I visited a retailer that sells flying gear to hobby racers and repairs it for them at a counter. They want a small FPV racing quadcopter, flown by radio from a live picture in the pilot's goggles, and would take 5,000 a year at a middle price.

What they need:

- It flies on three-inch propellers. The shafts are 1.5 mm, so that stocked propellers fit.
- It uses the battery that they already sell: two cells, 7.4 V, 450 mAh, 28 g, 60 x 17 x 14 mm, with an XT30 plug.
- Full throttle gives 5 N of static thrust in all, 1.25 N a rotor.
- A charge lasts at least 10 minutes of gentle flying.
- It weighs no more than 50 g without the battery.
- It goes into a carry box of 180 x 180 x 80 mm inside, with propellers and battery fitted.
- The picture goes to ordinary 5.8 GHz analogue goggles. The pilot sets the view by hand, from 20 to 30 degrees up.
- The electronics sit on the trade's pattern of four M2 screws on a 25.5 mm square, so that other boards fit later.
- It flies in dry weather over grass, and in halls behind netting, away from people. It tips over daily, and whatever sticks up must survive that.
- A propeller is changed at the track with pocket tools. A motor is changed without soldering.
- The motors stop when the pilot disarms or the radio link drops. Pulling the battery plug isolates everything.

On our side: we make small machined, stamped and moulded goods. We have no means of making or cutting carbon laminate, and our small moulding press fills thin sections only with easy-flowing plastics.

---

**What 5 N does to a 69 g aircraft**

I budget 41 g for the aircraft; with the 28 g battery it flies at 69 g, or 0.68 N. Full throttle is then about 7.4 times the weight. That acceleration sets the inner loads: the battery pulls on its holder with 5 N × 28/69 = 2.0 N, and each arm lifts 1.25 N at its end. Crashes load it harder, but I have no figure for them, so exposed parts must either be tough or fold.

**Four discs in a 180 mm box**

The motors stand on a 115 mm diagonal, 81.3 mm apart along each side. Discs of 76.2 mm then pass each other with 5.1 mm between them, and sweep a square of 157.5 mm. Diagonal pairs turn the same way, so the torques cancel in hover.

Guards round the propellers would save some blades. Four nylon rings 80 mm across, 10 mm high and 0.8 mm thick weigh about 9 g, which uses up the whole mass allowance. People are kept away, in halls by netting, so the propellers stay open.

**A flat plate with split arms**

One flat plate carries everything. A moulded nylon frame would be cheaper, but nylon is some 35 times less stiff than aluminium. I choose 7075-T6, 2 mm thick, since we can't work carbon.

Each arm is two rails with a rib across. Near the root they are together about 5 mm wide, 40 mm from the motor. The bending stress is 1.25 × 40 / (5 × 2²/6) = 15 MPa. Even if the narrower rail, about 1.8 mm, took everything, it would see some 42 MPa, far below yield. A plain cantilever of that section rises 0.1 mm; the plate's centre gives too, so I expect up to 0.2 mm, to be measured.

**26 W from a 13.5 mm motor**

With a thrust coefficient of 0.12, a three-inch propeller needs 30,000 rpm for 1.25 N. The motor turns 8,000 rpm a volt, which is 1.19 mN m an ampere. At 7.3 A, less 0.4 A of no-load current, it gives 8.2 mN m, or 26 W. Ideal lift takes 13 W, so the propeller must be about half as good as ideal. That is usual at this size, but leaves no margin.

The voltage isn't yet shown to suffice: 3.75 V of back EMF plus 7.3 A × 0.27 ohm, an estimate, makes 5.7 V of the pack's nominal 7.4 V, but how far the pack sags at full current is still to be measured. The firmware limits its output to 5.7 V.

The magnets turn outside the stator. An inner rotor in the same shell would have its air gap at about 3.5 mm radius instead of 5.5, and need over 1.5 times the magnetic force. The stator has nine teeth, the bell twelve magnets and the gap is 0.18 mm. Two 1.5 × 4 × 2 ball bearings, 6.3 mm apart between centres, carry the shaft. Thrust pulls the bell upward, so a washer and an E-clip under the foot hold it. The bell's cap has open spokes, so air reaches the copper.

**A propeller that pushes on**

Screws would need threads in a very small bell. A push fit needs none: three ribs in the hub grip the shaft. At the loosest size I estimate 16 N of hold against 1.25 N of thrust, and 12 mN m against 8.2 in driving and about 11 in active braking. Both must be tested, also on hubs that have sat on their shafts for weeks, since nylon relaxes and braking leaves under a tenth to spare. If they slip, the ribs must grip tighter or the firmware brake more gently. The blades are unfilled nylon, which fills 0.65 mm tips on our press; polycarbonate doesn't.

**A helmet over the electronics**

A nylon canopy with a 0.9 mm wall covers camera and transmitter. A fixed camera wedge would be simpler, but gives one angle. Instead the camera sits in a bracket with two trunnions, squeezed under the roof by a clamp with two screws. The lens bezel meets the top of its opening at 30 degrees and the bottom at 20, so the opening itself forms the stops.

The slotted visor snaps into the roof. The horns are TPU, so they fold in a tip-over, and the antenna stands in a TPU holder for the same reason.

**One board, with the motors soldered to it**

Separate speed controllers on the arms would add boards and solder joints. One board, 29 mm square and turned 45 degrees, carries flight processor, gyro, receiver and four controllers. Silicone grommets separate it from the plate's vibration. Camera, video transmitter, antenna, bearings, magnets, connectors, wire and screws are bought.

Each motor's three leads twist along the arm, dive through a window, pass under the plate and rise to the board, where they are soldered in from above. Plugs would let a motor be changed quickly, but those that fit under the board are sold for 1 A a pole. A hover already takes about 1.2 A and full throttle 7.3 A, so they can overheat and burn.

The change without soldering is therefore missed. It needs three-pole plugs rated for at least 7.3 A a pole, set in the leads along the arms, as the room under the board is too small for them. Still to be worked out are a pair of at most 1.25 g, its place clear of the propeller, and what holds it to the arm in a crash. The model doesn't have these plugs yet.

The supply leads run out at the rear to the XT30 plug. Fine plugged harnesses with slack serve camera and transmitter.

**The battery under the screw heads**

A flat TPU moulding lies under the plate, clamped by the four stack screws. Its two loops fold down and stretch round the pack. A separate strap would get lost. The pack rests on a moulded seat, 1.3 mm clear of the front and rear screws, which stand over it. But the seat is soft, and a crash can close that gap. A screw's tip could then pierce a cell and set the pack alight, so these two screws point upward, with their domed heads toward the pack and their nuts on the transmitter. The canopy's nose and tail rest on their tips. The side screws point down, 8.5 mm beside the pack.

**How the pieces are made**

- The plate is routed from sheet, so every window corner has a radius for the cutter.
- Motor bases, bell caps and yokes are turned; 20,000 of each a year suits bar and tube work.
- The 180,000 laminations justify a progressive die.
- Shafts are headed from wire, rolled, hardened and ground.
- Propellers, canopy, visor, horns and the small holders are moulded. The canopy needs slides for lens, side windows and collar, which makes it the dearest mould. The other pieces are shaped to come out without slides.

**Assembly and repair**

Motors are built first and screwed to the plate from below. Board and transmitter go on with the front and rear stack screws, which come up through the battery holder and hold it too. The motors' leads run under that holder, so changing it takes soldering as well. The motors' leads are soldered on for now and the harnesses plugged in, then the canopy, with its camera, goes on with the two side screws. So the canopy comes off while both boards stay fixed. Propellers go on last, with a pin through the plate to back the shaft.

**Check against the brief**

- *Propellers and shaft:* met for size; 76.2 mm and 1.5 mm nominal. The bell has no screw threads, so the grip of other stocked propellers is to be tested.
- *Battery:* met for size and plug; the loops stretch round its 17 x 14 mm, and the supply leads end in an XT30. At full throttle it must give 4 × 7.3 × 0.77 = 22.5 A, or 50 times its capacity; weaker packs need a lower output limit. The brief doesn't give the current rating of the pack they sell, so I must ask the buyer.
- *Thrust, 5 N:* to be tested, with no motor margin. The motor is rated for 4 A, so how long its winding stands 7.3 A must be measured.
- *Flight time, 10 minutes:* to be tested. Hover at about 11,000 rpm takes some 1.7 A with the electronics; 85 % of 450 mAh lasts about 13 minutes.
- *Mass, 50 g:* to be weighed. The budget is 41 g; the aluminium plate may bring it to 45 g, which leaves 5 g for four pairs of larger motor plugs.
- *Box:* met; 157.5 mm square swept, and 72 mm high from the holder's loops under the battery to the antenna's tip.
- *View, 20 to 30 degrees:* met for the range, with a stop at each end; the clamp's grip is to be tested. Analogue video at 5.8 GHz: met by the bought units.
- *Board pattern:* met; the four M2 screws stand 18.03 mm from the centre, and 18.03 × √2 = 25.5 mm.
- *Tip-overs:* to be tested. The motors are unsealed, so grit can enter; the test must also show that they still turn freely after flying over grass.
- *Propeller change:* to be tested; the tightest hubs need a hard push.
- *Motor change without soldering:* missed; even a hover overloads the plugs that fit under the board, so the leads are soldered until larger plugs have a place on the arms.
- *Stopping:* disarm and link loss to be tested; pulling the plug isolates all.
- *Middle price:* not costed; moulds, lamination die and bought parts need quotes before release.

design.py (build123d, millimetres) builds the pieces and their assembly, and ends with product, the parts list, where each made piece names the folder of its shop programs. Its other words: bodies: what moves as one, the first standing still; joins: how the copies of a body hold; joints: a tree, each at 0 in the pose drawn; holds_by: the pair that keeps a setting, or hand, or load; flexible: thin and springy; stops: copies that meet at the end of a range; cables: drawn only; order: each copy with the way it comes from, and how far; show: about six seconds of the product at work; yearly: how many are made in a year; spec: the ratings, loads, sizes and flows of such a product; drives: what moves each axis; tools: tool points with their payload; balances: it walks, flies, swims or balances; tolerances: datums, sizes and fits that matter, by piece. Part 1 of 2:

FILE: design.py
"""A three-inch FPV racing quadcopter. The nose points to -y; without its battery it stands on the battery's seat."""

import math
from functools import cache

from build123d import *


# ---------------------------------------------------------------- stack
DIAGONAL = 115
ARM = DIAGONAL / 2 / math.sqrt(2)
STACK_PITCH = 25.5  # M2 whoop board pattern, turned 45 degrees
STACK_R = STACK_PITCH / math.sqrt(2)
STACK_HOLE = 2.1
STACK_SCREW_L, STACK_HEAD_D, STACK_HEAD_H, STACK_KEY = 12, 3.5, 1.3, 1.3
NUT_FLATS, NUT_H = 4, 1.6
GROMMET_D, GROMMET_WAIST, GROMMET_END = 4.4, 3, 2.6  # as the nuts squeeze it, by a tenth
BOARD_SIDE, BOARD_T, BOARD_LOBE = 29, 0.8, 2.5
PLATE_T, HOLDER_T, FOOT_T = 2, 1.4, 0.8
TIP_CLEAR = 0.8  # from the side screws' tips down to the level of the battery's top
CANOPY_Z = TIP_CLEAR + STACK_SCREW_L - FOOT_T
BOARD_Z = CANOPY_Z - GROMMET_END - BOARD_T
BOARD_TOP = BOARD_Z + BOARD_T
PLATE_TOP = BOARD_Z - GROMMET_END
PLATE_Z = PLATE_TOP - PLATE_T
HOLDER_Z = PLATE_Z - HOLDER_T
BOARD_SCREWS, CANOPY_SCREWS = [(0, -STACK_R), (0, STACK_R)], [(STACK_R, 0), (-STACK_R, 0)]  # the first two keep both boards on while the canopy is off
STACK = BOARD_SCREWS + CANOPY_SCREWS
QUARTERS = [(-1, -1), (1, -1), (1, 1), (-1, 1)]

# ---------------------------------------------------------------- frame plate and battery holder: corners (x, y, radius) of one quarter
PLATE_EDGE = [(0, 25.1, 2.8), (3.5, 21.6, 1.6), (41.4, 47.7, 5), (47.6, 48.1, 2.2), (47.3, 39.9, 5), (16.2, 9.4, 2), (21, 4.6, 6), (28.9, 0, 2.5)]
OUTER_WINDOW = [(21.6, 30.8, 1.6), (32.9, 39.2, 2), (38.8, 34.1, 2), (22.4, 18.4, 1.6), (22.3, 26, 10)]
INNER_WINDOW = [(3, 17.3, 0.9), (20.4, 29.9, 2.1), (20.6, 21, 12), (19, 14.6, 4), (14, 10.1, 1.8)]
CENTRE_WINDOW = [(1.5, 15.9, 1), (12.9, 8.4, 1), (17.8, 3.6, 0.9), (14.4, 0, 1.5)]
SPARE_HOLES = [(-23.9, 0, 2), (23.9, 0, 2), (0, -21.4, 1.8), (0, 21.4, 1.8)]
PLATE_BREAK = 0.2
MOTOR_PCD, MOTOR_HOLE, CLIP_HOLE = 8.5, 1.7, 4
HOLDER_EDGE = [(8.8, 31.8, 2.6), (8.8, 14.8, 1), (13.2, 10.6, 4), (20.9, 4.4, 2), (21.7, 0, 3)]
HOLDER_LOOP = [(6.9, 29.6, 0.8), (6.9, 16.3, 0.6), (3.2, 18.8, 1), (0, 22, 2.8)]  # takes a 17 x 14 battery, stretched
HOLDER_RELIEF = 0.3  # its windows are wider than the plate's, for the motors' leads
SEAT_SPINE = [(2.6, 17.4, 0.2), (2.6, 15.6, 0.2), (1, 15.6, 1.3)]  # the battery lies on a spine, forked at both screw heads
SEAT_PAD = [(6, 16.4, 0.6), (8.5, 14.7, 0.6), (8.5, 11.9, 0.6), (6, 13.5, 0.6)]  # and on four pads under the plate's struts
NUT_POCKET, KEEPER_T = NUT_FLATS + 0.05, 0.9

# ---------------------------------------------------------------- 1103 motor: heights from the plate's top
SHAFT_D, SHAFT_TOP = 1.5, 15.7
JOURNAL_D, KNURL_D = SHAFT_D - 0.01, SHAFT_D + 0.1  # ground for the bearings and the propeller; the knurl bites into the cap's drilled hole
CLIP_GROOVE_D, CLIP_GROOVE_W, CLIP_LAND, CLIP_D, CLIP_T = 1.2, 0.35, 1.1, 3.2, 0.3  # DIN 6799 1.2
CLIP_GROOVE_BAND, TAIL_D = 0.06, 1.46  # the groove is h11; the shaft's tail, which it is rolled into, passes the bearings as headed
BEARING_D, BEARING_W, BEARING_SPLIT, BALL_CIRCLE, BALL_D = 4, 2, 2.4, 2.7, 0.6  # 681X ZZ
BEARING_SEAT = BEARING_D - 0.01  # a light press; the collar and the clip keep both bearings on their shoulders
WASHER_D, WASHER_T = 2.3, 0.2
STOP_D, STOP_T, END_FLOAT = 2.3, 0.45, 0.15  # the cap is pressed down to a collar on the shaft, and the bell keeps its float
LUG_R, LUG_H, LUG_EDGE, LUG_BLEND, SCREW_D = 1.6, 1.6, 0.5, 1.3, 1.6
LUG_REACH = MOTOR_PCD / 2 + LUG_R
FOOT_DISC_D, NECK_D, TUBE_D, TUBE_TOP, TUBE_BORE, TUBE_FLAT = 6.8, 5.6, 5, 8.3, 3.3, 2.3
LEAD_IN, LEAD_IN_W, EDGE_BREAK, CAP_SINK_ANGLE = 0.3, 0.1, 0.1, 60  # a lead-in's length and width
MOTOR_SCREW_L, MOTOR_HEAD_D, MOTOR_HEAD_H = 4, 2.9, 0.8
STATOR_D, STATOR_Z, SHEET_T, SHEETS, TEETH = 11, 4, 0.35, 9, 9
STATOR_H = SHEETS * SHEET_T
GLUE_GAP = 0.02
TOOTH_W, TOOTH_ROOT, TOOTH_END, SLOT_MOUTH, SLOT_R = 0.9, 3.05, 4.9, 0.8, 0.2
COAT_T, COAT_FROM, COAT_TO = 0.1, 2.9, 5.2  # the bore, the seat on the neck and the poles' faces stay bare
COIL_FROM, TURN_PITCH, COIL_TURNS, COIL_BUILD, COIL_GAP, COIL_RISE = 3.25, 0.29, 5, 0.42, COAT_T + 0.02, 0.35  # eight turns in two layers as one body
BELL_D, YOKE_Z, YOKE_TOP = 13.5, 3.6, 8.3
YOKE_T = 0.6  # carries the magnets' flux below the knee of mild steel
YOKE_BORE = BELL_D - 2 * YOKE_T
POLES, MAGNET_T, MAGNET_H, MAGNET_ARC = 12, 0.45, 3.6, 25
SPIGOT_H, SPIGOT_D, CAP_RECESS_D = 1.1, YOKE_BORE - 2 * GLUE_GAP, 11.3
COMB_H, COMB_W = 0.8, 0.42  # teeth on the spigot that space the magnets
RIM_TOP, SPOKE_TOP, SPOKE_KNEE, SPOKE_W, SPOKES, CAP_BOSS_D, CAP_TOP, CAP_CORNER = 8.8, 10.1, 5.3, 0.85, 6, 4.6, 11, 0.85
CAP_UNDER = TUBE_TOP + END_FLOAT + STOP_T
CAP_SINK_D = SHAFT_D + 2 * LEAD_IN * math.tan(math.radians(CAP_SINK_ANGLE / 2))
CLIP_Z = -WASHER_T - CLIP_T  # under the foot, where it slides on from the side
SHAFT_END = CLIP_Z - CLIP_LAND
LINK_Z, TERMINAL_R, TERMINAL_Z = 2.7, 4.6, 1.7

# ---------------------------------------------------------------- 3 x 2 propeller: heights from the hub's underside
PROP_D = 76.2
HUB_L, HUB_W, HUB_H, HUB_EDGE, HUB_DRAFT = 9.6, 7.4, SHAFT_TOP - CAP_TOP, 0.35, 0.6
HUB_HOLE, HUB_HOLE_PITCH = 1.9, 5
HUB_BORE, HUB_GRIP_D, HUB_RIBS, HUB_RIB_W, HUB_RIB_Z = 1.55, 1.4, 3, 0.6, 0.9  # ribs along the bore centre it on a 1.5 shaft and carry the motor's torque
HUB_GRIP_BAND = [-0.04, 0.025]  # between the ribs, tried with pin gauges
BLADE_LAND, BLADE_ROOT, BLADE_STEP = 0.3, 2.6, 4.5
# a row each step: leading edge y, z; trailing edge y, z; thickness; camber. The outer third has a pitch of two inches.
BLADE = [
    (2.0, 3.4, -2.2, 1.3, 2.3, 0.1), (4.1, 4.1, -4.0, 1.3, 1.1, 0.35), (5.4, 4.7, -4.9, 1.2, 0.95, 0.5),
    (5.7, 4.7, -4.9, 1.2, 0.85, 0.55), (5.5, 4.45, -4.5, 1.2, 0.8, 0.5), (5.0, 4.05, -3.9, 1.3, 0.75, 0.45),
    (4.4, 3.5, -3.1, 1.45, 0.7, 0.4), (3.8, 3.05, -2.3, 1.6, 0.7, 0.3), (3.1, 2.6, -1.3, 1.7, 0.65, 0.2)]  # the tips are as thin as nylon fills
BLADE_TIP = [(34, 4.2), (36.4, 2.9), (37.7, 0.8), (PROP_D / 2, -1.8)]
CHORD_AT = [0, 0.02, 0.15, 0.4, 0.65, 0.88, 0.97, 1]  # control points, from the leading edge
CHORD_FULL = [0, 1.1, 1.2, 1.1, 1, 0.7, 0.3, 0]
# name, hand (1: anticlockwise from above), angle of the blades, angle of the spokes
ROTORS = [("front right", -1, -42.5, 23), ("front left", 1, 40, 33), ("rear left", -1, -47.5, 8), ("rear right", 1, 45, 3)]

# ---------------------------------------------------------------- canopy: heights from its feet
WALL = 0.9
ROW_STEP = 9
# the control points of half a level section, at 0, 1 and 2 steps up; then the way that each moves inward for the wall
CANOPY_ROWS = {
    "nose": ([(0, -22.4), (0, -20.6), (0, -16.3)], (0, 1.05)),
    "first crease": ([(4.7, -20.2), (6.0, -17.4), (8.0, -12.6)], (-0.7, 0.75)),
    "second crease": ([(7.3, -16.6), (8.1, -14.2), (9.6, -10.7)], (-0.8, 0.6)),
    "cheek": ([(10.4, -12.2), (10.1, -11.2), (10.6, -9.1)], (-0.85, 0.5)),
    "temple": ([(11.4, -8.2), (11.3, -7.9), (11.4, -7.4)], (-0.9, 0.4)),
    "before ridge": ([(12.6, -3.9), (12.25, -5.2), (11.9, -5.7)], (-1, 0.1)),
    "ridge": ([(12.6, -3.0), (12.25, -3.7), (11.9, -4.0)], (-1, 0)),
    "behind ridge": ([(12.6, -1.9), (12.25, -2.0), (11.9, -2.0)], (-1, 0)),
    "flank": ([(13.0, -3.0), (12.2, -0.9), (11.5, 0.2)], (-1, -0.1)),
    "hip": ([(11.7, 2.8), (11.3, 2.8), (10.9, 2.8)], (-1, -0.2)),
    "haunch": ([(10.3, 9.0), (9.9, 8.8), (9.4, 8.6)], (-0.95, -0.3)),
    "rump": ([(7.5, 15.6), (7.1, 15.1), (6.6, 14.6)], (-0.55, -1))}
FLARE, FLARE_DECAY, FLARE_INSIDE = 6, 5, 0.3  # the buttress that runs out to each side foot
CROWN = [(-25, 15.6, 0.1), (-18, 18.8, 0.35), (-11, 20.3, 0.85), (-4, 20.6, 1.05), (3, 18.4, 1), (10, 14.8, 1), (17, 10.2, 1)]  # y, z along the roof; share of the gable
GABLE = [(0, 0), (2, -0.35), (5.3, -1.5), (9.6, -3.6)]  # x, drop across the roof
SHOULDER = [(11.6, -4.9), (14.5, -8.6)]
FOOT_R, FOOT_WEB, HEAD_ROOM = 3.15, [(15.4, -5.4), (14.2, -3.4), (14.2, -1.6)], 2.0
SKIRT_RISE, SKIRT_FROM = 1.5, -6  # degrees, toward the nose
SIDE_WINDOW = [(-8.3, 10.6), (-5.9, 9.3), (-5.3, 6.5), (-6.8, 3.8), (-10.2, 2.8), (-13.8, 3.1), (-14.6, 5.2), (-13.3, 8.1), (-11.0, 10.1)]  # y, z
REAR_ARCH = [(-2.2, -2), (-0.9, 4.5), (1.5, 8.4), (5, 9.4), (9, 7.8), (12.3, 3.4), (14.2, -2)]  # y, z
SPINE_W, SPINE_FROM, SPINE_TO, SPINE_TOP, SPINE_SLOPE, SPINE_RIM, SPINE_DISH = 9.4, 2.1, 11.2, 19.3, 19, 0.8, 0.3
SPINE_SLOT_L, SPINE_SLOT_W, SPINE_SLOT_Y = 4.8, 1.4, 8.3
COLLAR_AT, COLLAR_TILT = (0, 14.8, 11.5), 34
COLLAR_BORE, COLLAR_LIP_D, COLLAR_D, COLLAR_NOSE, COLLAR_L = 9.8, 11.7, 13.1, 1.6, 5
LEDGE_DEPTH, LEDGE_T, LEDGE_W, LEDGE_NOTCH = 1.9, 0.8, 1.4, 2.6  # the ring in the collar that the antenna's holder snaps onto
NOSE_WEB_W, NOSE_WEB_H = 2.8, 8
REST_Z, FRONT_REST_T = HOLDER_Z + STACK_SCREW_L - CANOPY_Z, 1.6  # nose and tail rest on the tips of the board's screws, which stand just out of their nuts
TAIL_REST_R, TAIL_GUSSET = 2, [(15, 3), (19.4, 3), (19.4, 3.6), (17.2, 5.6), (15, 5.6)]  # y, z
DRAFT = 1

# ---------------------------------------------------------------- camera: lengths forward from its pivot
PIVOT = (0, -12, 11.3)
TILT, TILT_LOW = 30, 20
BEZEL_D, BEZEL_FRONT, BEZEL_BACK, BEZEL_EDGE = 10.2, 7, 4.8, 0.3
GLASS_D, GLASS_T = 3, 1.2
LENS_FACE = [(4.2, 0), (3.8, 0.3), (3.8, 0.6), (2.1, 0.8), (2.0, 0.5), (1.7, 0.5), (GLASS_D / 2, 0.7)]  # radius, depth
BARREL_D, LOCK_RING_D, LOCK_RING_T, MOUNT_D, MOUNT_L, MOUNT_BASE, MOUNT_BASE_T = 7, 9.2, 0.6, 8.4, 3.8, 9, 1.6
CAMERA_BOARD_W, CAMERA_BOARD_H, CAMERA_BOARD_T, CAMERA_BOARD_UP = 11, 14, 0.8, 1.5
CAMERA_BACK = -MOUNT_L / 2 - MOUNT_BASE_T - CAMERA_BOARD_T
OPENING_W, OPENING_FROM, OPENING_DROP = 11.5, -12.5, 0.2
BRACKET_D, BRACKET_GRIP, BRACKET_MOUTH, BRACKET_TONGUE_W, BRACKET_TONGUE_L = 10.8, 0.2, 7.5, 4, 1.4
TRUNNION_D, TRUNNION_END, TRUNNION_GRIP = 2.2, 7.2, 0.04
SADDLE_X, SADDLE_W, SADDLE_RISE = 5.9, 1.3, 0.6
CLAMP_SCREW, CLAMP_BOSS_D, CLAMP_PILOT, CLAMP_PILOT_L = (7.6, -7.7), 3.4, 1.1, 3.9
CLAMP_T, CLAMP_FRONT, CLAMP_BACK, CLAMP_HOLE, CLAMP_GAP, CLAMP_HEEL = 2.6, -13.7, -1.2, 1.5, 0.3, -6.8
CLAMP_SCREW_D, CLAMP_SCREW_L, CLAMP_HEAD_D, CLAMP_HEAD_H = 1.4, 6, 2.6, 0.8
SADDLE_Z = PIVOT[2] + SADDLE_RISE

# ---------------------------------------------------------------- visor and horns, in the canopy's heights
VISOR_ARCH = [(0, 25.2), (1.8, 24.95), (4.1, 23.8), (7.4, 21.2), (10.1, 18.8), (12, 17.0)]  # x, z at VISOR_Y
VISOR_Y, VISOR_RISE, VISOR_T = -9, 17, 0.9
VISOR_NOSE, VISOR_CHEEK, VISOR_FRONT, VISOR_REAR, VISOR_BACK = -17, (5.4, -15.1), (10.4, -11), (10.7, -8.1), -6.8
VISOR_SLOTS = [
    [(0.5, -15.9), (2.8, -15.3), (2.8, -8.2), (0.5, -8.1)],
    [(4.1, -14.6), (6.1, -13.4), (6.1, -8.7), (4.1, -8.5)],
    [(7.4, -12.6), (9.9, -10.6), (9.9, -9.1), (7.4, -8.9)]]
VISOR_SLOT_R, VISOR_EDGE = 0.45, 0.25
LEG_X, LEG_Y, LEG_T, LEG_L, LEG_Z, LEG_PLAY = 4.15, -10.1, 0.85, 3.4, 19.1, 0.05  # outer face, middle, section and sole of the visor's legs
TONGUE_L, HOOK_PAD_Z, HOOK_W, HOOK_H = 2, 18, 0.45, 1.1
HOOK_PLAY = 0.15  # under the roof's pads, for the hooks to spring out
HOOK_Z = HOOK_PAD_Z - HOOK_PLAY
HORN_ROWS = [(-2.5, 20.8, 5.2), (5.2, 24.1, 4.2), (13.5, 27.9, 4.2)]  # y, height of the arch's crown, its sag at the span's end
HORN_SPAN, HORN_T = 13, 1
HORN_X, HORN_LIP_T, HORN_LIP = 11, 0.8, [(4.6, 18.3), (11.8, 22.8)]  # the lip under the outer edge; y, z along its foot
HORN_EDGE = [(10.3, -1.5, 1), (10.6, HORN_LIP[0][0], 0), (HORN_X, HORN_LIP[0][0], 0), (HORN_X, 12.4, 0.2), (9.4, 11.5, 0.3), (7.4, 1.2, 1.4)]
POST_AT, POST_D, POST_Z, POST_PLAY, POST_GRIP, POST_PILOT_L, HORN_BOSS_D = (7.6, 0.05), 2.8, 15.7, 0.1, 3, 3.6, 4.2
HORN_SCREW_Z = POST_Z + POST_GRIP - CLAMP_SCREW_L

# ---------------------------------------------------------------- video transmitter and antenna
VTX_T, VTX_EAR, VTX_PLAY = 0.8, 2.15, 0.3  # its ears fit two holes of the 25.5 pattern
VTX_EDGE = [(VTX_EAR, STACK_R + VTX_EAR, VTX_EAR - 0.05), (VTX_EAR, 8.5, 1.5), (8.5, 5.5, 1.5)]
VTX_CAN, VTX_CAN_AT, VTX_SOCKET = (9, 7, 1.6), (-3.2, -1.5), (5, -1.5)
UFL_AT, UFL_D, UFL_H = (0, 4.3), 2, 1.2  # U.FL
ANTENNA_AT, ANTENNA_LEAN = (0, 19.2, 21.4), 23  # in the canopy's heights
COAX_D, COAX_L, WHIP_D, WHIP_TOP = 0.81, 15, 0.45, 25.4
SLEEVE_D, SLEEVE_L, SLEEVE_NECK_D, SLEEVE_NECK_FROM, SLEEVE_TOP = 4.5, 10.4, 2.6, 12.6, 16.4
PLUG_SUNK, PLUG_PRESS, PLUG_BARB, PLUG_NOSE, PLUG_KEY_Z = 0.5, 0.1, 0.35, 1, 7.6
COAX_SEAT_D, SLIT_W, SLIT_OPEN = 0.75, 0.5, 0.2
PRONG_SPAN, PRONG_GAP, PRONG_H, PRONG_Z, PRONG_FROM, PRONG_END, GAP_Z = 4.6, 1.6, 4, 12, 10.5, 19.5, 11.85

# ---------------------------------------------------------------- plugs and leads; places on the board are in the board's own axes
BOARD_TURN = 45
MOTOR_PAD_OUT, MOTOR_PAD_ALONG, MOTOR_PAD_PITCH, MOTOR_PAD_HOLE = 12.35, 6.6, 1.25, 0.7  # the motors' leads are soldered in
MOTOR_PADS = [(-MOTOR_PAD_OUT, MOTOR_PAD_ALONG, 180), (MOTOR_PAD_ALONG, -MOTOR_PAD_OUT, 270), (MOTOR_PAD_OUT, -MOTOR_PAD_ALONG, 0), (-MOTOR_PAD_ALONG, MOTOR_PAD_OUT, 90)]
LEAD_BEND = (0.45, 0, -5)  # from the middle pad: where the leads turn up to the board
SOCKET_KEY = 0.7
CAMERA_SOCKET, VIDEO_SOCKET, USB_SOCKET = (-11.2, -4.7, 90), (-4.7, -11.2, 0), (4.8, -2.4, 270)
BOOT_BUTTON = (10.7, 2.5, 180)
WIRE_AT, WIRE_HOLE, WIRE_D, WIRE_BEND = (3, 11.4), 0.7, 0.6, 4  # the receiver's antenna
WIRE_UP, WIRE_WAY = 21, [(-5, 4.6, 26.4), (0, 4.2, 27.9), (5.5, 4.4, 25.7)]  # 30 long, under the canopy's roof
FINE_PITCH, FINE_W, FINE_H, FINE_MARGIN, FINE_WALL, FINE_PROUD = 0.8, 2.2, 1.8, 3, 0.4, 0.4  # JST SUR
USB_SIZE = (6, 2.9, 4.25)  # JST SH
FINE_WIRE_D, PLUG_GRIP = 0.4, 0.03
LEAD_D, LEAD_TWIST_R, LEAD_TURNS, LEAD_PITCH = 1.05, 0.62, 3, 1.1
SHRINK_FROM, SHRINK_L, SHRINK_WALL, SHRINK_LIP, SHRINK_Z = 6.6, 5.4, 0.45, 0.2, 1.3
LEAD_WAY = [(28, 30, 7.6), (24, 26.8, 7.7), (19.9, 23.4, 7.4), (16.3, 19.4, 5.2), (14.2, 15, 2.1), (13.9, 11.4, 1.3), (14, 7.6, 1.3)]
# slack, to plug in the transmitter where it stands, and the camera and the antenna with the canopy lifted
CAMERA_LOOP = [((0.3, -4.2, 17.6), 0), ((0.4, 0, 18), 10), ((-2.9, 3, 18.2), 90), ((-6, 0, 17.8), 175), ((-5.6, -4.5, 16.4), 180), ((-4.9, -9.3, 14.8), 160)]
VIDEO_WAY = [((5.3, -10.2, 14.6), 30), ((5.8, -7.2, 17.6), 5), ((5.2, -4.4, 15.8), 0)]
COAX_LOOP = [(1.7, 11.7, 16.6), (5.9, 8.6, 15), (5.7, 5.6, 14.3)]
POWER_D, POWER_PAD, POWER_HOLE = 2.1, (12.4, 7.6), 1.6
XT30_AT, XT30_W, XT30_H, XT30_L, XT30_PITCH, XT30_WALL = (2.8, 55.6), 10.2, 5.2, 11.2, 5, 0.6  # Amass XT30U-M
XT30_KEY, XT30_LIP, XT30_WAIST, XT30_SINK, XT30_RIB, XT30_PIN_D = 1.3, 0.8, 2.7, 0.35, 0.3, 2
XT30_PANEL = [(3.8, XT30_WAIST), (3.1, 3.4)]  # the waist runs on into both broad faces
BOOT_D, BOOT_L, BOOT_NECK_D, BOOT_NECK = 2.75, 8.6, 2.45, 2.8

UP = (Align.CENTER, Align.CENTER, Align.MIN)
DOWN = (Align.CENTER, Align.CENTER, Align.MAX)


# ================================================================ helpers
def polar(r, degrees):
    return r * math.cos(math.radians(degrees)), r * math.sin(math.radians(degrees))


def flipped(corners, sx, sy):
    return [(sx * x, sy * y, *rest) for x, y, *rest in corners]


def both_sides(corners, sx=-1, sy=1):
    """Half an outline, followed by its mirror image."""
    return [*corners, *(c for c in flipped(corners, sx, sy)[::-1] if c not in corners)]


def rounded(corners):
    """The face inside a ring of corners (x, y, radius), running anticlockwise."""
    if sum(a[0] * b[1] - b[0] * a[1] for a, b in zip(corners, corners[1:] + corners[:1])) < 0:
        corners = corners[::-1]
    face = Face(Wire.make_polygon([c[:2] for c in corners]))
    for x, y, r in corners:
        if r:
            face = face.fillet_2d(r, [min(face.vertices(), key=lambda v: math.hypot(v.X - x, v.Y - y))])
    return face


def all_round(quarter):
    return both_sides(both_sides(quarter, 1, -1))


def turned(profile):
    """The solid of a ring of points (radius, z) about z."""
    return Solid.revolve(Face(Wire.make_polygon([(r, 0, z) for r, z in profile])), 360, Axis.Z)


def pin(x, y, z, d, length):
    """A drafted pin with its tip, d across, at z; its root lies length above (below, if negative)."""
    grow = abs(length) * math.tan(math.radians(DRAFT / 2))
    return Solid.make_cone(d / 2, d / 2 + grow, abs(length), Plane((x, y, z), z_dir=(0, 0, math.copysign(1, length))))


# ================================================================ frame
CENTRE_WINDOWS = [flipped(both_sides(CENTRE_WINDOW, 1, -1), side, 1) for side in (1, -1)]


def plate_windows(least_radius=0):
    arms = [flipped(w, sx, sy) for w in (OUTER_WINDOW, INNER_WINDOW) for sx, sy in QUARTERS]
    return [rounded([(x, y, max(r, least_radius)) for x, y, r in w]) for w in arms + CENTRE_WINDOWS]


def plate_holes():
    """x, y and diameter of each drilled hole."""
    motors = [(sx * ARM, sy * ARM) for sx, sy in QUARTERS]
    screws = [(x + dx, y + dy, MOTOR_HOLE) for x, y in motors for dx, dy in (polar(MOTOR_PCD / 2, a) for a in range(0, 360, 90))]
    return screws + [(*m, CLIP_HOLE) for m in motors] + [(*s, STACK_HOLE) for s in STACK] + SPARE_HOLES


def make_frame_plate():
    with BuildPart() as plate:
        with BuildSketch():
            add(rounded(all_round(PLATE_EDGE)))
            add(plate_windows(), mode=Mode.SUBTRACT)
        extrude(amount=PLATE_T)
        chamfer(plate.edges().group_by(Axis.Z)[-1], PLATE_BREAK)
        with BuildSketch():
            for x, y, d in plate_holes():
                with Locations((x, y)):
                    Circle(d / 2)
        extrude(amount=PLATE_T, mode=Mode.SUBTRACT)
    return plate.part


def make_battery_holder():
    """Moulded flat; the two loops fold down round the battery and pull it onto its seat, clear of nuts and screws. Half a hexagon keeps each side nut from turning."""
    with BuildPart() as holder:
        with BuildSketch():
            add(rounded(all_round(HOLDER_EDGE)))
            add([rounded(flipped(both_sides(HOLDER_LOOP), 1, sy)) for sy in (1, -1)], mode=Mode.SUBTRACT)
            add([Face(rounded(window).outer_wire().offset_2d(HOLDER_RELIEF)) for window in CENTRE_WINDOWS], mode=Mode.SUBTRACT)
            with Locations(*STACK):
                Circle(STACK_HOLE / 2, mode=Mode.SUBTRACT)
        extrude(amount=HOLDER_T)
        with BuildSketch():
            add(rounded(all_round(SEAT_SPINE)))
            add([rounded(flipped(SEAT_PAD, sx, sy)) for sx, sy in QUARTERS])
            with Locations(*BOARD_SCREWS):
                Circle(STACK_HEAD_D / 2 + 0.1, mode=Mode.SUBTRACT)
        extrude(amount=-HOLDER_Z)
        with BuildSketch():
            with Locations(*CANOPY_SCREWS):
                RegularPolygon(NUT_POCKET / 2 + KEEPER_T, 6, major_radius=False, rotation=90)
                RegularPolygon(NUT_POCKET / 2, 6, major_radius=False, rotation=90, mode=Mode.SUBTRACT)
            Rectangle(2 * STACK_R, 4 * NUT_FLATS, mode=Mode.SUBTRACT)
        extrude(amount=-NUT_H)
    return holder.part


# ================================================================ motor
def motor_foot():
    """The cross of four lugs; the leads leave along +x, between two of them."""
    with BuildSketch() as foot:
        Circle(FOOT_DISC_D / 2)
        for angle in (45, 135):
            SlotCenterToCenter(MOTOR_PCD, 2 * LUG_R, rotation=angle)
        fillet([v for v in foot.vertices() if abs(math.hypot(v.X, v.Y) - FOOT_DISC_D / 2) < 0.01 and min(abs(v.X), abs(v.Y)) > 0.1], LUG_BLEND)
    return foot.sketch


LUGS = [polar(MOTOR_PCD / 2, a) for a in range(45, 360, 90)]


def make_motor_base():
    """The flat on its tube lines up the stator's sheets, and turns their tails toward the leads."""
    seat, upper, tube = BEARING_SEAT / 2, TUBE_TOP - BEARING_W, TUBE_D / 2
    with BuildPart() as base:
        extrude(motor_foot(), LUG_H)
        add(turned([(LUG_REACH - LUG_EDGE, LUG_H), (LUG_REACH + LUG_EDGE, LUG_H - 2 * LUG_EDGE), (LUG_REACH + LUG_EDGE, LUG_H)]), mode=Mode.SUBTRACT)
        add(turned([(0, 0), (NECK_D / 2, 0), (NECK_D / 2, STATOR_Z), (tube, STATOR_Z), (tube, TUBE_TOP - LEAD_IN), (tube - LEAD_IN_W, TUBE_TOP), (0, TUBE_TOP)]))
        with Locations((TUBE_FLAT, 0, STATOR_Z)):
            Box(TUBE_D, TUBE_D, TUBE_TOP, align=(Align.MIN, Align.CENTER, Align.MIN), mode=Mode.SUBTRACT)
        add(turned([(0, 0), (seat + LEAD_IN_W, 0), (seat, LEAD_IN), (seat, BEARING_W), (TUBE_BORE / 2, BEARING_W), (TUBE_BORE / 2, upper),
                    (seat, upper), (seat, TUBE_TOP - LEAD_IN), (seat + LEAD_IN_W, TUBE_TOP), (0, TUBE_TOP)]), mode=Mode.SUBTRACT)
        with Locations(*LUGS):
            Cylinder(SCREW_D / 2, LUG_H, align=UP, mode=Mode.SUBTRACT)
    return base.part


def slot_corners(k):
    """The k-th winding slot, which runs out past the rim."""
    half = 180 / TEETH
    flank = [Vector(r, -TOOTH_W / 2).rotate(Axis.Z, half) for r in (TOOTH_ROOT, TOOTH_END)]
    side = [(flank[0].X, flank[0].Y, SLOT_R), (flank[1].X, flank[1].Y, SLOT_R), (TOOTH_END + SLOT_R, SLOT_MOUTH / 2, SLOT_R), (STATOR_D / 2 + SHEET_T, SLOT_MOUTH / 2, SLOT_R)]
    spots = [(Vector(x, y).rotate(Axis.Z, (2 * k + 1) * half), r) for x, y, r in both_sides(side, 1, -1)]
    return [(p.X, p.Y, r) for p, r in spots]


def stator_bore():
    with BuildSketch() as bore:
        Circle(TUBE_D / 2 + GLUE_GAP)
        split(bisect_by=Plane.YZ.offset(TUBE_FLAT + GLUE_GAP), keep=Keep.BOTTOM)
    return bore.sketch


def stator_section():
    with BuildSketch() as section:
        Circle(STATOR_D / 2)
        add(stator_bore(), mode=Mode.SUBTRACT)
        add([rounded(slot_corners(k)) for k in range(TEETH)], mode=Mode.SUBTRACT)
    return section.sketch


def make_lamination():
    section = stator_section()
    with BuildPart() as sheet:
        extrude(section, SHEET_T)
    return sheet.part


def make_slot_insulation():
    """Lines the slots and covers both ends of the teeth, so that the wire meets no steel edge."""
    steel = stator_section()
    with BuildPart() as coat:
        with BuildSketch(Plane.XY.offset(-COAT_T)):
            Circle(COAT_TO)
            Circle(COAT_FROM, mode=Mode.SUBTRACT)
            add([Face(rounded(slot_corners(k)).outer_wire().offset_2d(-COAT_T)) for k in range(TEETH)], mode=Mode.SUBTRACT)
        extrude(amount=STATOR_H + 2 * COAT_T)
        extrude(steel, STATOR_H, mode=Mode.SUBTRACT)
    return coat.part


def coil():
    """The turns round the tooth on +x."""
    inner = TOOTH_W / 2 + COIL_GAP
    outer, end = inner + COIL_BUILD, COIL_FROM + COIL_TURNS * TURN_PITCH
    with BuildPart() as half:
        with BuildSketch() as turns:
            with BuildLine():
                Polyline((COIL_FROM, outer), (COIL_FROM, inner), (end, inner), (end, outer))
                for k in range(COIL_TURNS):
                    x = COIL_FROM + k * TURN_PITCH
                    ThreePointArc((x, outer), (x + TURN_PITCH / 2, outer + TURN_PITCH / 3), (x + TURN_PITCH, outer))
            make_face()
        revolve(axis=Axis.X, revolution_arc=180)
        extrude(half.faces().filter_by(Plane.XY), (STATOR_H + COIL_RISE) / 2, dir=(0, 0, -1))
        mirror(about=Plane.XY.offset(-(STATOR_H + COIL_RISE) / 2))
    return half.part.moved(Location((0, 0, STATOR_Z + STATOR_H + COIL_RISE)))


def make_winding():
    """Nine coils, the ring of wire that links them, and the three tails that take the leads."""
    with BuildPart() as winding:
        with Locations((0, 0, LINK_Z)):
            Cylinder(COIL_FROM + 1.7 * TURN_PITCH, 2 * TURN_PITCH, align=UP)
            Cylinder(COIL_FROM + 0.3 * TURN_PITCH, 2 * TURN_PITCH, align=UP, mode=Mode.SUBTRACT)
        one = coil()
        with PolarLocations(0, TEETH):
            add(one)
        with BuildSketch(Plane.YZ.offset(TERMINAL_R)):
            with Locations(*[(k * LEAD_PITCH, TERMINAL_Z) for k in (-1, 0, 1)]):
                Circle(LEAD_D / 4)
        tail = Vector(COIL_FROM + TURN_PITCH / 2 - TERMINAL_R, 0, LINK_Z + TURN_PITCH - TERMINAL_Z)
        extrude(amount=tail.length, dir=tail)
    return winding.part


def cap_window():
    """The gap between two spokes, about +x, running out past the rim."""
    half = 180 / SPOKES
    with BuildSketch() as gap:
        Polygon((0, 0), polar(BELL_D, -half), polar(BELL_D, half), align=None)
        for side in (1, -1):
            Rectangle(2 * BELL_D, SPOKE_W, rotation=side * half, mode=Mode.SUBTRACT)
        fillet(gap.vertices().sort_by(Axis.X)[0], CAP_CORNER)
    return gap.sketch


def cap_profile():
    spigot, low = SPIGOT_D / 2, YOKE_TOP - SPIGOT_H - COMB_H
    return [(SHAFT_D / 2, CAP_UNDER + LEAD_IN), (CAP_SINK_D / 2, CAP_UNDER), (CAP_RECESS_D / 2, CAP_UNDER), (CAP_RECESS_D / 2, low), (spigot - LEAD_IN_W, low), (spigot, low + LEAD_IN),
            (spigot, YOKE_TOP), (BELL_D / 2, YOKE_TOP), (BELL_D / 2, RIM_TOP - EDGE_BREAK), (SPOKE_KNEE, SPOKE_TOP), (CAP_BOSS_D / 2, SPOKE_TOP), (CAP_BOSS_D / 2, CAP_TOP), (SHAFT_D / 2, CAP_TOP)]


def make_bell_cap():
    gap = cap_window()
    with BuildPart() as cap:
        add(turned(cap_profile()))
        with BuildSketch(Plane.XY.offset(RIM_TOP)):
            with PolarLocations(0, SPOKES, 180 / SPOKES):
                add(gap)
        extrude(amount=CAP_TOP - RIM_TOP, mode=Mode.SUBTRACT)
        with BuildSketch(Plane.XY.offset(YOKE_TOP - SPIGOT_H)):  # a pocket for the end of each magnet
            Circle(BELL_D / 2)
            with PolarLocations(SPIGOT_D / 2, POLES):
                Rectangle(SPIGOT_D / 2, COMB_W, mode=Mode.SUBTRACT)
        extrude(amount=-COMB_H, mode=Mode.SUBTRACT)
    return cap.part


def make_rotor_yoke():
    with BuildPart() as yoke:
        with Locations((0, 0, YOKE_Z)):
            Cylinder(BELL_D / 2, YOKE_TOP - YOKE_Z, align=UP)
            Cylinder(YOKE_BORE / 2, YOKE_TOP - YOKE_Z, align=UP, mode=Mode.SUBTRACT)
        chamfer(yoke.edges().filter_by(GeomType.CIRCLE).group_by(SortBy.RADIUS)[-1], EDGE_BREAK)
        with Locations((0, 0, YOKE_TOP)):
            Cone(YOKE_BORE / 2, YOKE_BORE / 2 + LEAD_IN_W, LEAD_IN, align=DOWN, mode=Mode.SUBTRACT)
    return yoke.part


def make_magnet():
    with BuildPart() as magnet:
        with BuildSketch(Plane.XZ.rotated((0, 0, (360 / POLES - MAGNET_ARC) / 2))):
            with Locations((YOKE_BORE / 2 - GLUE_GAP, YOKE_TOP - SPIGOT_H)):
                Rectangle(MAGNET_T, MAGNET_H, align=(Align.MAX, Align.MAX))
        revolve(axis=Axis.Z, revolution_arc=MAGNET_ARC)
    return magnet.part


def make_motor_shaft():
    with BuildPart() as shaft:
        r, tail = JOURNAL_D / 2, TAIL_D / 2
        add(turned([(0, SHAFT_END), (tail - LEAD_IN_W, SHAFT_END), (tail, SHAFT_END + LEAD_IN), (tail, CLIP_Z), (r, CLIP_Z + CLIP_GROOVE_W),
                    (r, SHAFT_TOP - LEAD_IN), (r - LEAD_IN_W, SHAFT_TOP), (0, SHAFT_TOP)]))
        with Locations((0, 0, CAP_UNDER)):
            Cylinder(KNURL_D / 2, CAP_TOP - CAP_UNDER, align=UP)
            Cylinder(STOP_D / 2, STOP_T, align=DOWN)
        with BuildSketch(Plane.XY.offset(CLIP_Z)):
            Circle(SHAFT_D)
            Circle(CLIP_GROOVE_D / 2, mode=Mode.SUBTRACT)
        extrude(amount=CLIP_GROOVE_W, mode=Mode.SUBTRACT)
    return shaft.part


def make_ring(outer, bore, height):
    with BuildPart() as ring:
        Cylinder(outer / 2, height, align=UP)
        Cylinder(bore / 2, height, align=UP, mode=Mode.SUBTRACT)
    return ring.part


def make_bearing_outer():
    """With its shields and its raceway."""
    with BuildPart() as ring:
        Cylinder(BEARING_D / 2, BEARING_W, align=UP)
        chamfer(ring.edges().filter_by(GeomType.CIRCLE), 0.15)
        Cylinder(BEARING_SPLIT / 2 + 0.05, BEARING_W, align=UP, mode=Mode.SUBTRACT)
        with Locations((0, 0, BEARING_W / 2)):
            Torus(BALL_CIRCLE / 2, BALL_D / 2 + 0.01, mode=Mode.SUBTRACT)
    return ring.part


def make_bearing_inner():
    with BuildPart() as ring:
        Cylinder(BEARING_SPLIT / 2, BEARING_W, align=UP)
        Cylinder(SHAFT_D / 2, BEARING_W, align=UP, mode=Mode.SUBTRACT)
        with Locations((0, 0, BEARING_W / 2)):
            Torus(BALL_CIRCLE / 2, BALL_D / 2)
    return ring.part


def make_thrust_washer():
    return make_ring(WASHER_D, SHAFT_D + 0.05, WASHER_T)


def make_e_clip():
    with BuildPart() as clip:
        with BuildSketch():
            Circle(CLIP_D / 2)
            Circle(CLIP_GROOVE_D / 2, mode=Mode.SUBTRACT)
            Polygon((0, -0.4 * CLIP_GROOVE_D), (CLIP_D / 2, -0.6 * CLIP_GROOVE_D), (CLIP_D / 2, 0.6 * CLIP_GROOVE_D), (0, 0.4 * CLIP_GROOVE_D), align=None, mode=Mode.SUBTRACT)
        extrude(amount=CLIP_T)
    return clip.part


def make_lead_sleeve():
    """Full over the three soldered joints, and drawn in at its end."""
    with BuildPart() as sleeve:
        for along, wall in ((0, SHRINK_WALL), (0.6 * SHRINK_L, SHRINK_WALL), (SHRINK_L, SHRINK_LIP)):
            with BuildSketch(Plane.YZ.offset(SHRINK_FROM + along)):
                with Locations((0, SHRINK_Z)):
                    SlotCenterToCenter(2 * LEAD_PITCH, LEAD_D + 2 * wall)
        loft(ruled=True)
        with BuildSketch(Plane.YZ.offset(SHRINK_FROM)):
            with Locations((0, SHRINK_Z)):
                SlotCenterToCenter(2 * LEAD_PITCH, LEAD_D + 0.1)
        extrude(amount=SHRINK_L, mode=Mode.SUBTRACT)
    return sleeve.part


# ================================================================ propeller
def blade_line(row, side):
    """Control points (y, z) from the leading to the trailing edge: side 1 the back, -1 the face, 0 the camber line."""
    y0, z0, y1, z1, thick, camber = row
    return [(y0 + (y1 - y0) * u, z0 + (z1 - z0) * u + 4 * camber * u * (1 - u) + side * (BLADE_LAND + (thick - BLADE_LAND) * full) / 2) for u, full in zip(CHORD_AT, CHORD_FULL)]


def blade_edge(x, row, side):
    return Edge.make_bezier(*(Vector(x, y, z) for y, z in blade_line(row, side)))


def blade_stations():
    return [(BLADE_ROOT + k * BLADE_STEP, row) for k, row in enumerate(BLADE)]


def blade():
    sections = []
    for x, row in blade_stations():
        back, face = blade_edge(x, row, 1), blade_edge(x, row, -1)
        sections.append(Face(Wire([back, Edge.make_line(back @ 1, face @ 1), face, Edge.make_line(face @ 0, back @ 0)])))
    with BuildPart() as one:
        loft(sections)
        with BuildSketch():
            with BuildLine():
                Spline(*BLADE_TIP)
                Polyline(BLADE_TIP[-1], (PROP_D, BLADE_TIP[-1][1]), (PROP_D, BLADE_TIP[0][1]), BLADE_TIP[0])
            make_face()
        extrude(amount=HUB_H, dir=(0, 0, 1), mode=Mode.SUBTRACT)
    return one.part


def hub_rib():
    """It rises out of the bore by a ramp."""
    with BuildPart() as rib:
        with BuildSketch(Plane.XZ):
            Polygon((HUB_BORE / 2 + 0.05, HUB_RIB_Z - 2 * LEAD_IN), (HUB_BORE / 2 + 0.05, HUB_H), (HUB_GRIP_D / 2, HUB_H), (HUB_GRIP_D / 2, HUB_RIB_Z), align=None)
        revolve(axis=Axis.Z)
        Box(HUB_BORE, HUB_RIB_W, HUB_H, align=(Align.MIN, Align.CENTER, Align.MIN), mode=Mode.INTERSECT)
    return rib.part


@cache
def make_propeller_ccw():
    one, rib = blade(), hub_rib()
    with BuildPart() as propeller:
        with BuildSketch():
            Ellipse(HUB_L / 2, HUB_W / 2)
        with BuildSketch(Plane.XY.offset(HUB_H)):
            lean = HUB_H * math.tan(math.radians(HUB_DRAFT))
            Ellipse(HUB_L / 2 - lean, HUB_W / 2 - lean)
        loft()
        fillet(propeller.edges().group_by(Axis.Z)[-1], HUB_EDGE)
        with PolarLocations(0, 2):
            add(one)
        Cylinder(HUB_BORE / 2, HUB_H, align=UP, mode=Mode.SUBTRACT)
        Cone(HUB_BORE / 2 + LEAD_IN, HUB_BORE / 2, LEAD_IN, align=UP, mode=Mode.SUBTRACT)
        with PolarLocations(0, HUB_RIBS, 90):
            add(rib)
        add([pin(side * HUB_HOLE_PITCH / 2, 0, 0, HUB_HOLE, HUB_H) for side in (1, -1)], mode=Mode.SUBTRACT)
    return propeller.part


def make_propeller_cw():
    other = make_propeller_ccw()
    with BuildPart() as propeller:
        add(other)
        mirror(about=Plane.XZ, mode=Mode.REPLACE)
    return propeller.part


# ================================================================ canopy
def canopy_level(z, wall):
    """The level section at height z: a round nose, a flat between two creases, the flared side and the rump."""
    u, p = z / ROW_STEP, {}
    shares = ((u - 1) * (u - 2) / 2, u * (2 - u), u * (u - 1) / 2)
    flare = FLARE * math.exp(-z / FLARE_DECAY) * (FLARE_INSIDE if wall else 1)
    for name, (rows, inward) in CANOPY_ROWS.items():
        x, y = (sum(s * row[i] for s, row in zip(shares, rows)) + wall * inward[i] for i in (0, 1))
        p[name] = Vector(x + flare * ("ridge" in name), y, z)
    other = lambda v: Vector(-v.X, v.Y, v.Z)
    brow = Vector(p["first crease"].X / 2, (4 * p["nose"].Y - p["first crease"].Y) / 3, z)
    p["tail"] = Vector(0, p["rump"].Y, z)
    runs = [[p[n] for n in names] for names in (("first crease", "second crease"), ("second crease", "cheek", "temple", "before ridge", "ridge"),
                                                 ("ridge", "behind ridge", "flank", "hip"), ("hip", "haunch", "rump", "tail"))]
    runs = [[other(p["first crease"]), other(brow), brow, p["first crease"]], *runs, *([other(v) for v in run[::-1]] for run in runs[::-1])]
    return Wire([Edge.make_bezier(*run) for run in runs])


def roof_section(y, crown, share, wall):
    ridge = [Vector(x, y, crown + share * drop - wall * (1 + abs(x) / 60)) for x, drop in both_sides(GABLE[::-1])]
    eaves = [Vector(x - wall / 2, y, crown + (share - 1) * GABLE[-1][1] + drop - wall) for x, drop in SHOULDER]
    right = [ridge[0], *eaves, Vector(2 * STACK_R, y, -5)]
    left = [Vector(-v.X, v.Y, v.Z) for v in right]
    slopes = [edge for side in (right, left) for edge in (Edge.make_three_point_arc(*side[:3]), Edge.make_line(side[2], side[3]))]
    return Wire([Edge.make_spline(ridge), *slopes, Edge.make_line(right[-1], left[-1])])

@cache
def helmet(wall=0):
    """The canopy's outer body, or with a wall the room inside it, which runs out below."""
    walls = Solid.make_loft([canopy_level(z - bool(wall), wall) for z in range(0, 25, 3)])
    roof = Solid.make_loft([roof_section(*row, wall) for row in CROWN])
    return (walls & roof).solid()


COLLAR = Plane(COLLAR_AT, x_dir=(-1, 0, 0), z_dir=(0, *polar(1, COLLAR_TILT)))  # z out of its mouth, y up
SPINE = Plane((0, SPINE_FROM, SPINE_TOP), x_dir=(1, 0, 0), z_dir=(0, *polar(1, 90 - SPINE_SLOPE)))


def spine(wall=0):
    """The raised back between the roof and the collar."""
    with BuildPart() as back:
        with BuildSketch(Plane.XY.offset(COLLAR_AT[2] - wall)):
            with Locations((0, SPINE_FROM + wall)):
                RectangleRounded(SPINE_W - 2 * wall, SPINE_TO - SPINE_FROM, 0.8, align=(Align.CENTER, Align.MIN))
        extrude(amount=SPINE_TOP - COLLAR_AT[2] + 2, taper=DRAFT)
        split(bisect_by=SPINE.offset(-(wall + SPINE_DISH) * bool(wall)), keep=Keep.BOTTOM)
        if not wall:
            with BuildSketch(SPINE):
                with Locations((0, SPINE_RIM)):
                    RectangleRounded(SPINE_W - 2 * SPINE_RIM, SPINE_TO - SPINE_FROM - 2 * SPINE_RIM, 0.5, align=(Align.CENTER, Align.MIN))
            extrude(amount=-SPINE_DISH, taper=35, mode=Mode.SUBTRACT)
    return back.part


def collar():
    with BuildPart() as ring:
        with BuildSketch(Plane.XZ):
            with BuildLine():
                nose = RadiusArc((COLLAR_LIP_D / 2, 0), (COLLAR_D / 2, -COLLAR_NOSE), 2 * COLLAR_NOSE)
                Polyline(nose @ 1, (COLLAR_D / 2 + 0.1, -COLLAR_L), (0, -COLLAR_L), (0, 0), nose @ 0)
            make_face()
        revolve(axis=Axis.Z)
    return ring.part.moved(COLLAR.location)


def collar_passage(reach, more=0):
    """Round in the collar's mouth, and level, since a slide forms it."""
    with BuildPart() as passage:
        with BuildSketch(Plane.XZ.offset(-SPINE_SLOT_Y)):
            with Locations((0, COLLAR_AT[2])):
                Ellipse((COLLAR_BORE + more) / 2, (COLLAR_BORE + more) / 2 * math.cos(math.radians(COLLAR_TILT)))
        extrude(amount=-reach)
    return passage.part


def collar_bore(reach=12):
    """It ends on a ledge, which is notched for the coax."""
    mouth, throat = collar_passage(reach), collar_passage(reach, -2 * LEDGE_W)
    with BuildPart() as bore:
        with Locations(COLLAR_AT):
            Box(LEDGE_NOTCH, 4 * reach, COLLAR_BORE, align=DOWN)
        add(mouth, mode=Mode.INTERSECT)
        add(throat)
        add(mouth.split(COLLAR.offset(-LEDGE_DEPTH)))
    return bore.part


def tail_notch():
    """The transmitter's rear ear passes under the tail."""
    with BuildPart() as notch:
        with Locations((0, COLLAR_AT[1], VTX_T + VTX_PLAY)):
            Box(2 * (VTX_EAR + VTX_PLAY), 4 * WALL, 2 * VTX_T, align=DOWN)
    return notch.part


def tail_rest():
    """A pad under the collar, and the gusset that joins the two."""
    with BuildPart() as rest:
        with BuildSketch(Plane.XY.offset(REST_Z)):
            add(rounded(both_sides([(TAIL_REST_R + 0.3, COLLAR_AT[1] + 0.1, 0), (TAIL_REST_R, STACK_R + TAIL_REST_R, TAIL_REST_R - 0.1)])))
        extrude(amount=FOOT_T)
        with BuildSketch(Plane.YZ):
            Polygon(*TAIL_GUSSET, align=None)
        extrude(amount=WALL / 2, both=True)
    return rest.part


def lens_opening(reach=12):
    """The bezel meets its top at the steeper setting and its bottom at the lower."""
    rim = lambda tilt, side: PIVOT[2] + polar(BEZEL_FRONT - BEZEL_EDGE, tilt)[1] + side * polar(BEZEL_D / 2, tilt)[0]
    top, bottom = rim(TILT, 1), rim(TILT_LOW, -1) - OPENING_DROP
    with BuildPart() as opening:
        with BuildSketch(Plane.XZ.offset(-OPENING_FROM)):
            with Locations((0, (top + bottom) / 2)):
                Ellipse(OPENING_W / 2, (top - bottom) / 2)
        extrude(amount=reach)
    return opening.part


def side_window(side, reach=12):
    with BuildPart() as window:
        with BuildSketch(Plane.YZ.offset(side * SADDLE_X)):
            with BuildLine():
                Spline(*SIDE_WINDOW, periodic=True)
            make_face()
        extrude(amount=reach, dir=(side, 0, 0))
    return window.part


def rear_arch():
    with BuildPart() as arch:
        with BuildSketch(Plane.YZ):
            with BuildLine():
                Spline(*REAR_ARCH)
                Line(REAR_ARCH[-1], REAR_ARCH[0])
            make_face()
        extrude(amount=2 * STACK_R, both=True)
    return arch.part


def skirt_wedge():
    """What the skirt's rise leaves free."""
    reach = 3 * STACK_R
    with BuildPart() as wedge:
        with BuildSketch(Plane.YZ):
            Polygon((SKIRT_FROM, -1), (SKIRT_FROM, 0), (-reach, (reach + SKIRT_FROM) * math.tan(math.radians(SKIRT_RISE))), (-reach, -1), align=None)
        extrude(amount=reach, both=True)
    return wedge.part


def feet():
    with BuildPart() as pads:
        with BuildSketch():
            for side in (1, -1):
                with Locations((side * STACK_R, 0)):
                    Circle(FOOT_R)
                toe, heel = polar(FOOT_R - 0.02, -55), polar(FOOT_R - 0.02, 155)
                add(rounded(flipped([(STACK_R, 0, 0), (STACK_R + toe[0], toe[1], 0), *((*p, 0) for p in FOOT_WEB), (STACK_R + heel[0], heel[1], 0)], side, 1)))
        extrude(amount=FOOT_T)
    return pads.part


@cache
def canopy_hull():
    """All that is seen from outside, as one solid."""
    parts = helmet(), spine(), collar(), feet(), tail_rest()
    with BuildPart() as hull:
        add(parts[0])
        with Locations(*[(*at, FOOT_T) for at in CANOPY_SCREWS]):
            Cone(HEAD_ROOM, HEAD_ROOM + 1.5, 6, align=UP, mode=Mode.SUBTRACT)
        for part in parts[1:]:
            add(part)
    return hull.part


def front_rest(more=0):
    half = HEAD_ROOM - 0.15 + more
    return rounded(both_sides([(half, -STACK_R - half, 0.3), (half, -STACK_R + half, half - 0.05)]))


def front_well(reach=25):
    """The room above the front rest, which a pin forms through the lens opening."""
    return Solid.make_loft([front_rest(up * math.tan(math.radians(DRAFT / 2))).outer_wire().moved(Pos(0, 0, REST_Z + FRONT_REST_T + up)) for up in (0, reach)])


@cache
def canopy_ribs():
    """What hangs in the room: the front rest with its web, the saddles with their screw bosses, the horns' bosses, and the pads for the visor's hooks."""
    limit = helmet(WALL / 2)
    with BuildPart() as ribs:
        with BuildSketch(Plane.XY.offset(REST_Z)):
            with Locations((0, -STACK_R - HEAD_ROOM / 2)):
                Rectangle(NOSE_WEB_W, 2 * FOOT_R, align=(Align.CENTER, Align.MAX))
        extrude(amount=NOSE_WEB_H - REST_Z, taper=-DRAFT / 2)
        with BuildSketch(Plane.XY.offset(REST_Z)):
            add(front_rest(-0.05))
        extrude(amount=FRONT_REST_T)
        for side in (1, -1):
            with BuildSketch(Plane.XY.offset(SADDLE_Z)):
                add(rounded(flipped([(SADDLE_X, -17, 0), (SADDLE_X + SADDLE_W, -17, 0), (SADDLE_X + SADDLE_W, CLAMP_SCREW[1], 0), (SADDLE_X + 0.2, CLAMP_SCREW[1], 0)], side, 1)))
            extrude(amount=10, taper=-DRAFT * 0.6)
            add(pin(side * CLAMP_SCREW[0], CLAMP_SCREW[1], SADDLE_Z, CLAMP_BOSS_D, 10))
            add(pin(side * POST_AT[0], POST_AT[1], HORN_SCREW_Z, HORN_BOSS_D, 8))
            with BuildSketch(Plane.XY.offset(HOOK_PAD_Z)):
                with Locations((side * (LEG_X - LEG_T / 2), LEG_Y)):
                    RectangleRounded(LEG_T + 3 * WALL, LEG_L + WALL, 0.5)
            extrude(amount=3, taper=-DRAFT)
        add(limit, mode=Mode.INTERSECT)
        with Locations(PIVOT):
            Cylinder((TRUNNION_D - TRUNNION_GRIP) / 2, 2 * TRUNNION_END + 0.4, rotation=(0, 90, 0), mode=Mode.SUBTRACT)
        add([pin(side * CLAMP_SCREW[0], CLAMP_SCREW[1], SADDLE_Z + CLAMP_PILOT_L, CLAMP_PILOT, -CLAMP_PILOT_L - 0.2) for side in (1, -1)], mode=Mode.SUBTRACT)
    return ribs.part


@cache
def canopy_room():
    parts = helmet(WALL), spine(WALL), canopy_ribs()
    with BuildPart() as room:
        add(parts[0])
        add(parts[1])
        split(bisect_by=COLLAR.offset(-LEDGE_DEPTH - LEDGE_T), keep=Keep.BOTTOM)
        add(parts[2], mode=Mode.SUBTRACT)
    return room.part


@cache
def roof_holes():
    """The seats of the visor's legs and of the horns' posts, the holes through them, and the slot in the spine."""
    width = LEG_T + HOOK_W + 2 * LEG_PLAY
    with BuildPart() as holes:
        for z, length in ((LEG_Z, LEG_L), (HOOK_PAD_Z, TONGUE_L)):
            with BuildSketch(Plane.XY.offset(z)):
                with Locations((0, LEG_Y)):
                    with GridLocations(2 * (LEG_X + LEG_PLAY) - width, 0, 2, 1):
                        Rectangle(width, length + 2 * LEG_PLAY)
            extrude(amount=3)
        for z, d in ((POST_Z, POST_D + POST_PLAY), (HORN_SCREW_Z, CLAMP_HOLE)):
            add([pin(side * POST_AT[0], POST_AT[1], z, d, 6) for side in (1, -1)])
        with BuildSketch(Plane.XY.offset(COLLAR_AT[2] + 3)):
            with Locations((0, SPINE_SLOT_Y)):
                SlotOverall(SPINE_SLOT_L, SPINE_SLOT_W)
        extrude(amount=6)
    return holes.part


def foot_holes():
    return [Solid.make_cylinder(STACK_HOLE / 2, FOOT_T + 1, Plane((x, y, -1))) for x, y in CANOPY_SCREWS]


@cache
def make_canopy():
    hull, room = canopy_hull(), canopy_room()
    windows = [side_window(side).cut(helmet(WALL)) for side in (1, -1)]
    cuts = [rear_arch(), skirt_wedge(), lens_opening(), *windows, collar_bore(), tail_notch(), front_well(), roof_holes(), *foot_holes()]
    toes = feet()
    with BuildPart() as canopy:
        add(hull)
        add(room, mode=Mode.SUBTRACT)
        add(cuts[0], mode=Mode.SUBTRACT)
        add(toes)
        for cut in cuts[1:]:
            add(cut, mode=Mode.SUBTRACT)
    return canopy.part


# ================================================================ visor and horns
def visor_sheet(top, bottom):
    """The arch, rising to the rear, between two heights measured from the visor's upper face."""
    rise = math.tan(math.radians(VISOR_RISE))
    start = VISOR_NOSE - 12
    upper, lower = (Edge.make_spline([Vector(x, start, z + (start - VISOR_Y) * rise + lift) for x, z in both_sides(VISOR_ARCH[::-1])]) for lift in (top, bottom))
    return Solid.extrude(Face(Wire([upper, Edge.make_line(upper @ 1, lower @ 1), lower, Edge.make_line(lower @ 0, upper @ 0)])), Vector(0, 1, rise) * 35)


def visor_plan():
    with BuildSketch() as plan:
        with BuildLine():
            Spline(*both_sides([VISOR_FRONT, VISOR_CHEEK, (0, VISOR_NOSE)]))
            ThreePointArc(*both_sides([VISOR_REAR, (0, VISOR_BACK)]))
            for side in (1, -1):
                Line(*flipped([VISOR_FRONT, VISOR_REAR], side, 1))
        make_face()
        fillet(plan.vertices(), VISOR_SLOT_R)
        add([rounded([(side * x, y, VISOR_SLOT_R) for x, y in slot]) for slot in VISOR_SLOTS for side in (1, -1)], mode=Mode.SUBTRACT)
    return plan.sketch


def leg_face(z):
    """The x of a leg's outer face, which leans out by the draft."""
    return LEG_X + (HOOK_Z - z) * math.tan(math.radians(DRAFT * 0.6))


def visor_legs(under):
    """Each stands on two shoulders in a seat of the roof. Its tongue goes through, and springs out with a hook under the roof."""
    top, tip = VISOR_ARCH[0][1], HOOK_Z - HOOK_H
    shoulders = [(TONGUE_L / 2, tip), (TONGUE_L / 2, LEG_Z), (LEG_L / 2, LEG_Z), (LEG_L / 2 + 0.1, top)]
    with BuildPart() as legs:
        with BuildSketch(Plane.XZ.offset(-LEG_Y)):
            Polygon((leg_face(top), top), (leg_face(top) - LEG_T, top), (leg_face(tip) - LEG_T, tip), (LEG_X - 0.1, tip), (LEG_X + LEG_PLAY + HOOK_W, HOOK_Z - 0.2),
                    (LEG_X + LEG_PLAY + HOOK_W, HOOK_Z), (LEG_X, HOOK_Z), align=None)
        extrude(amount=LEG_L, both=True)
        with BuildSketch(Plane.YZ):
            with Locations((LEG_Y, 0)):
                Polygon(*both_sides(shoulders), align=None)
        extrude(amount=2 * LEG_X, mode=Mode.INTERSECT)
        mirror(about=Plane.YZ)
        add(under, mode=Mode.INTERSECT)
    return legs.part


def make_visor():
    plan, sheet, legs = visor_plan(), visor_sheet(0, -VISOR_T), visor_legs(visor_sheet(-VISOR_T / 2, -20))
    with BuildPart() as visor:
        extrude(plan, 30, dir=(0, 0, 1))
        add(sheet, mode=Mode.INTERSECT)
        fillet(visor.faces().sort_by(SortBy.AREA)[-2:].sort_by(Axis.Z)[-1].edges(), VISOR_EDGE)
        add(legs)
    return visor.part


def horn_sheet(top, bottom):
    """The arch of the horns, with its crease, between two heights measured from their upper face."""
    sections = []
    for y, crown, sag in HORN_ROWS:
        upper, lower = (Edge.make_bezier((-HORN_SPAN, y, z - sag), (0, y, z + sag), (HORN_SPAN, y, z - sag)) for z in (crown + top, crown + bottom))
        sections.append(Wire([upper, Edge.make_line(upper @ 1, lower @ 1), lower, Edge.make_line(lower @ 0, upper @ 0)]))
    return Solid.make_loft(sections, ruled=True)


def horn_lips(under):
    with BuildPart() as lips:
        with BuildSketch(Plane.YZ.offset(HORN_X)):
            Polygon(*HORN_LIP, *((y, HORN_ROWS[-1][1]) for y, _ in HORN_LIP[::-1]), align=None)
        extrude(amount=-HORN_LIP_T)
        mirror(about=Plane.YZ)
        add(under, mode=Mode.INTERSECT)
    return lips.part
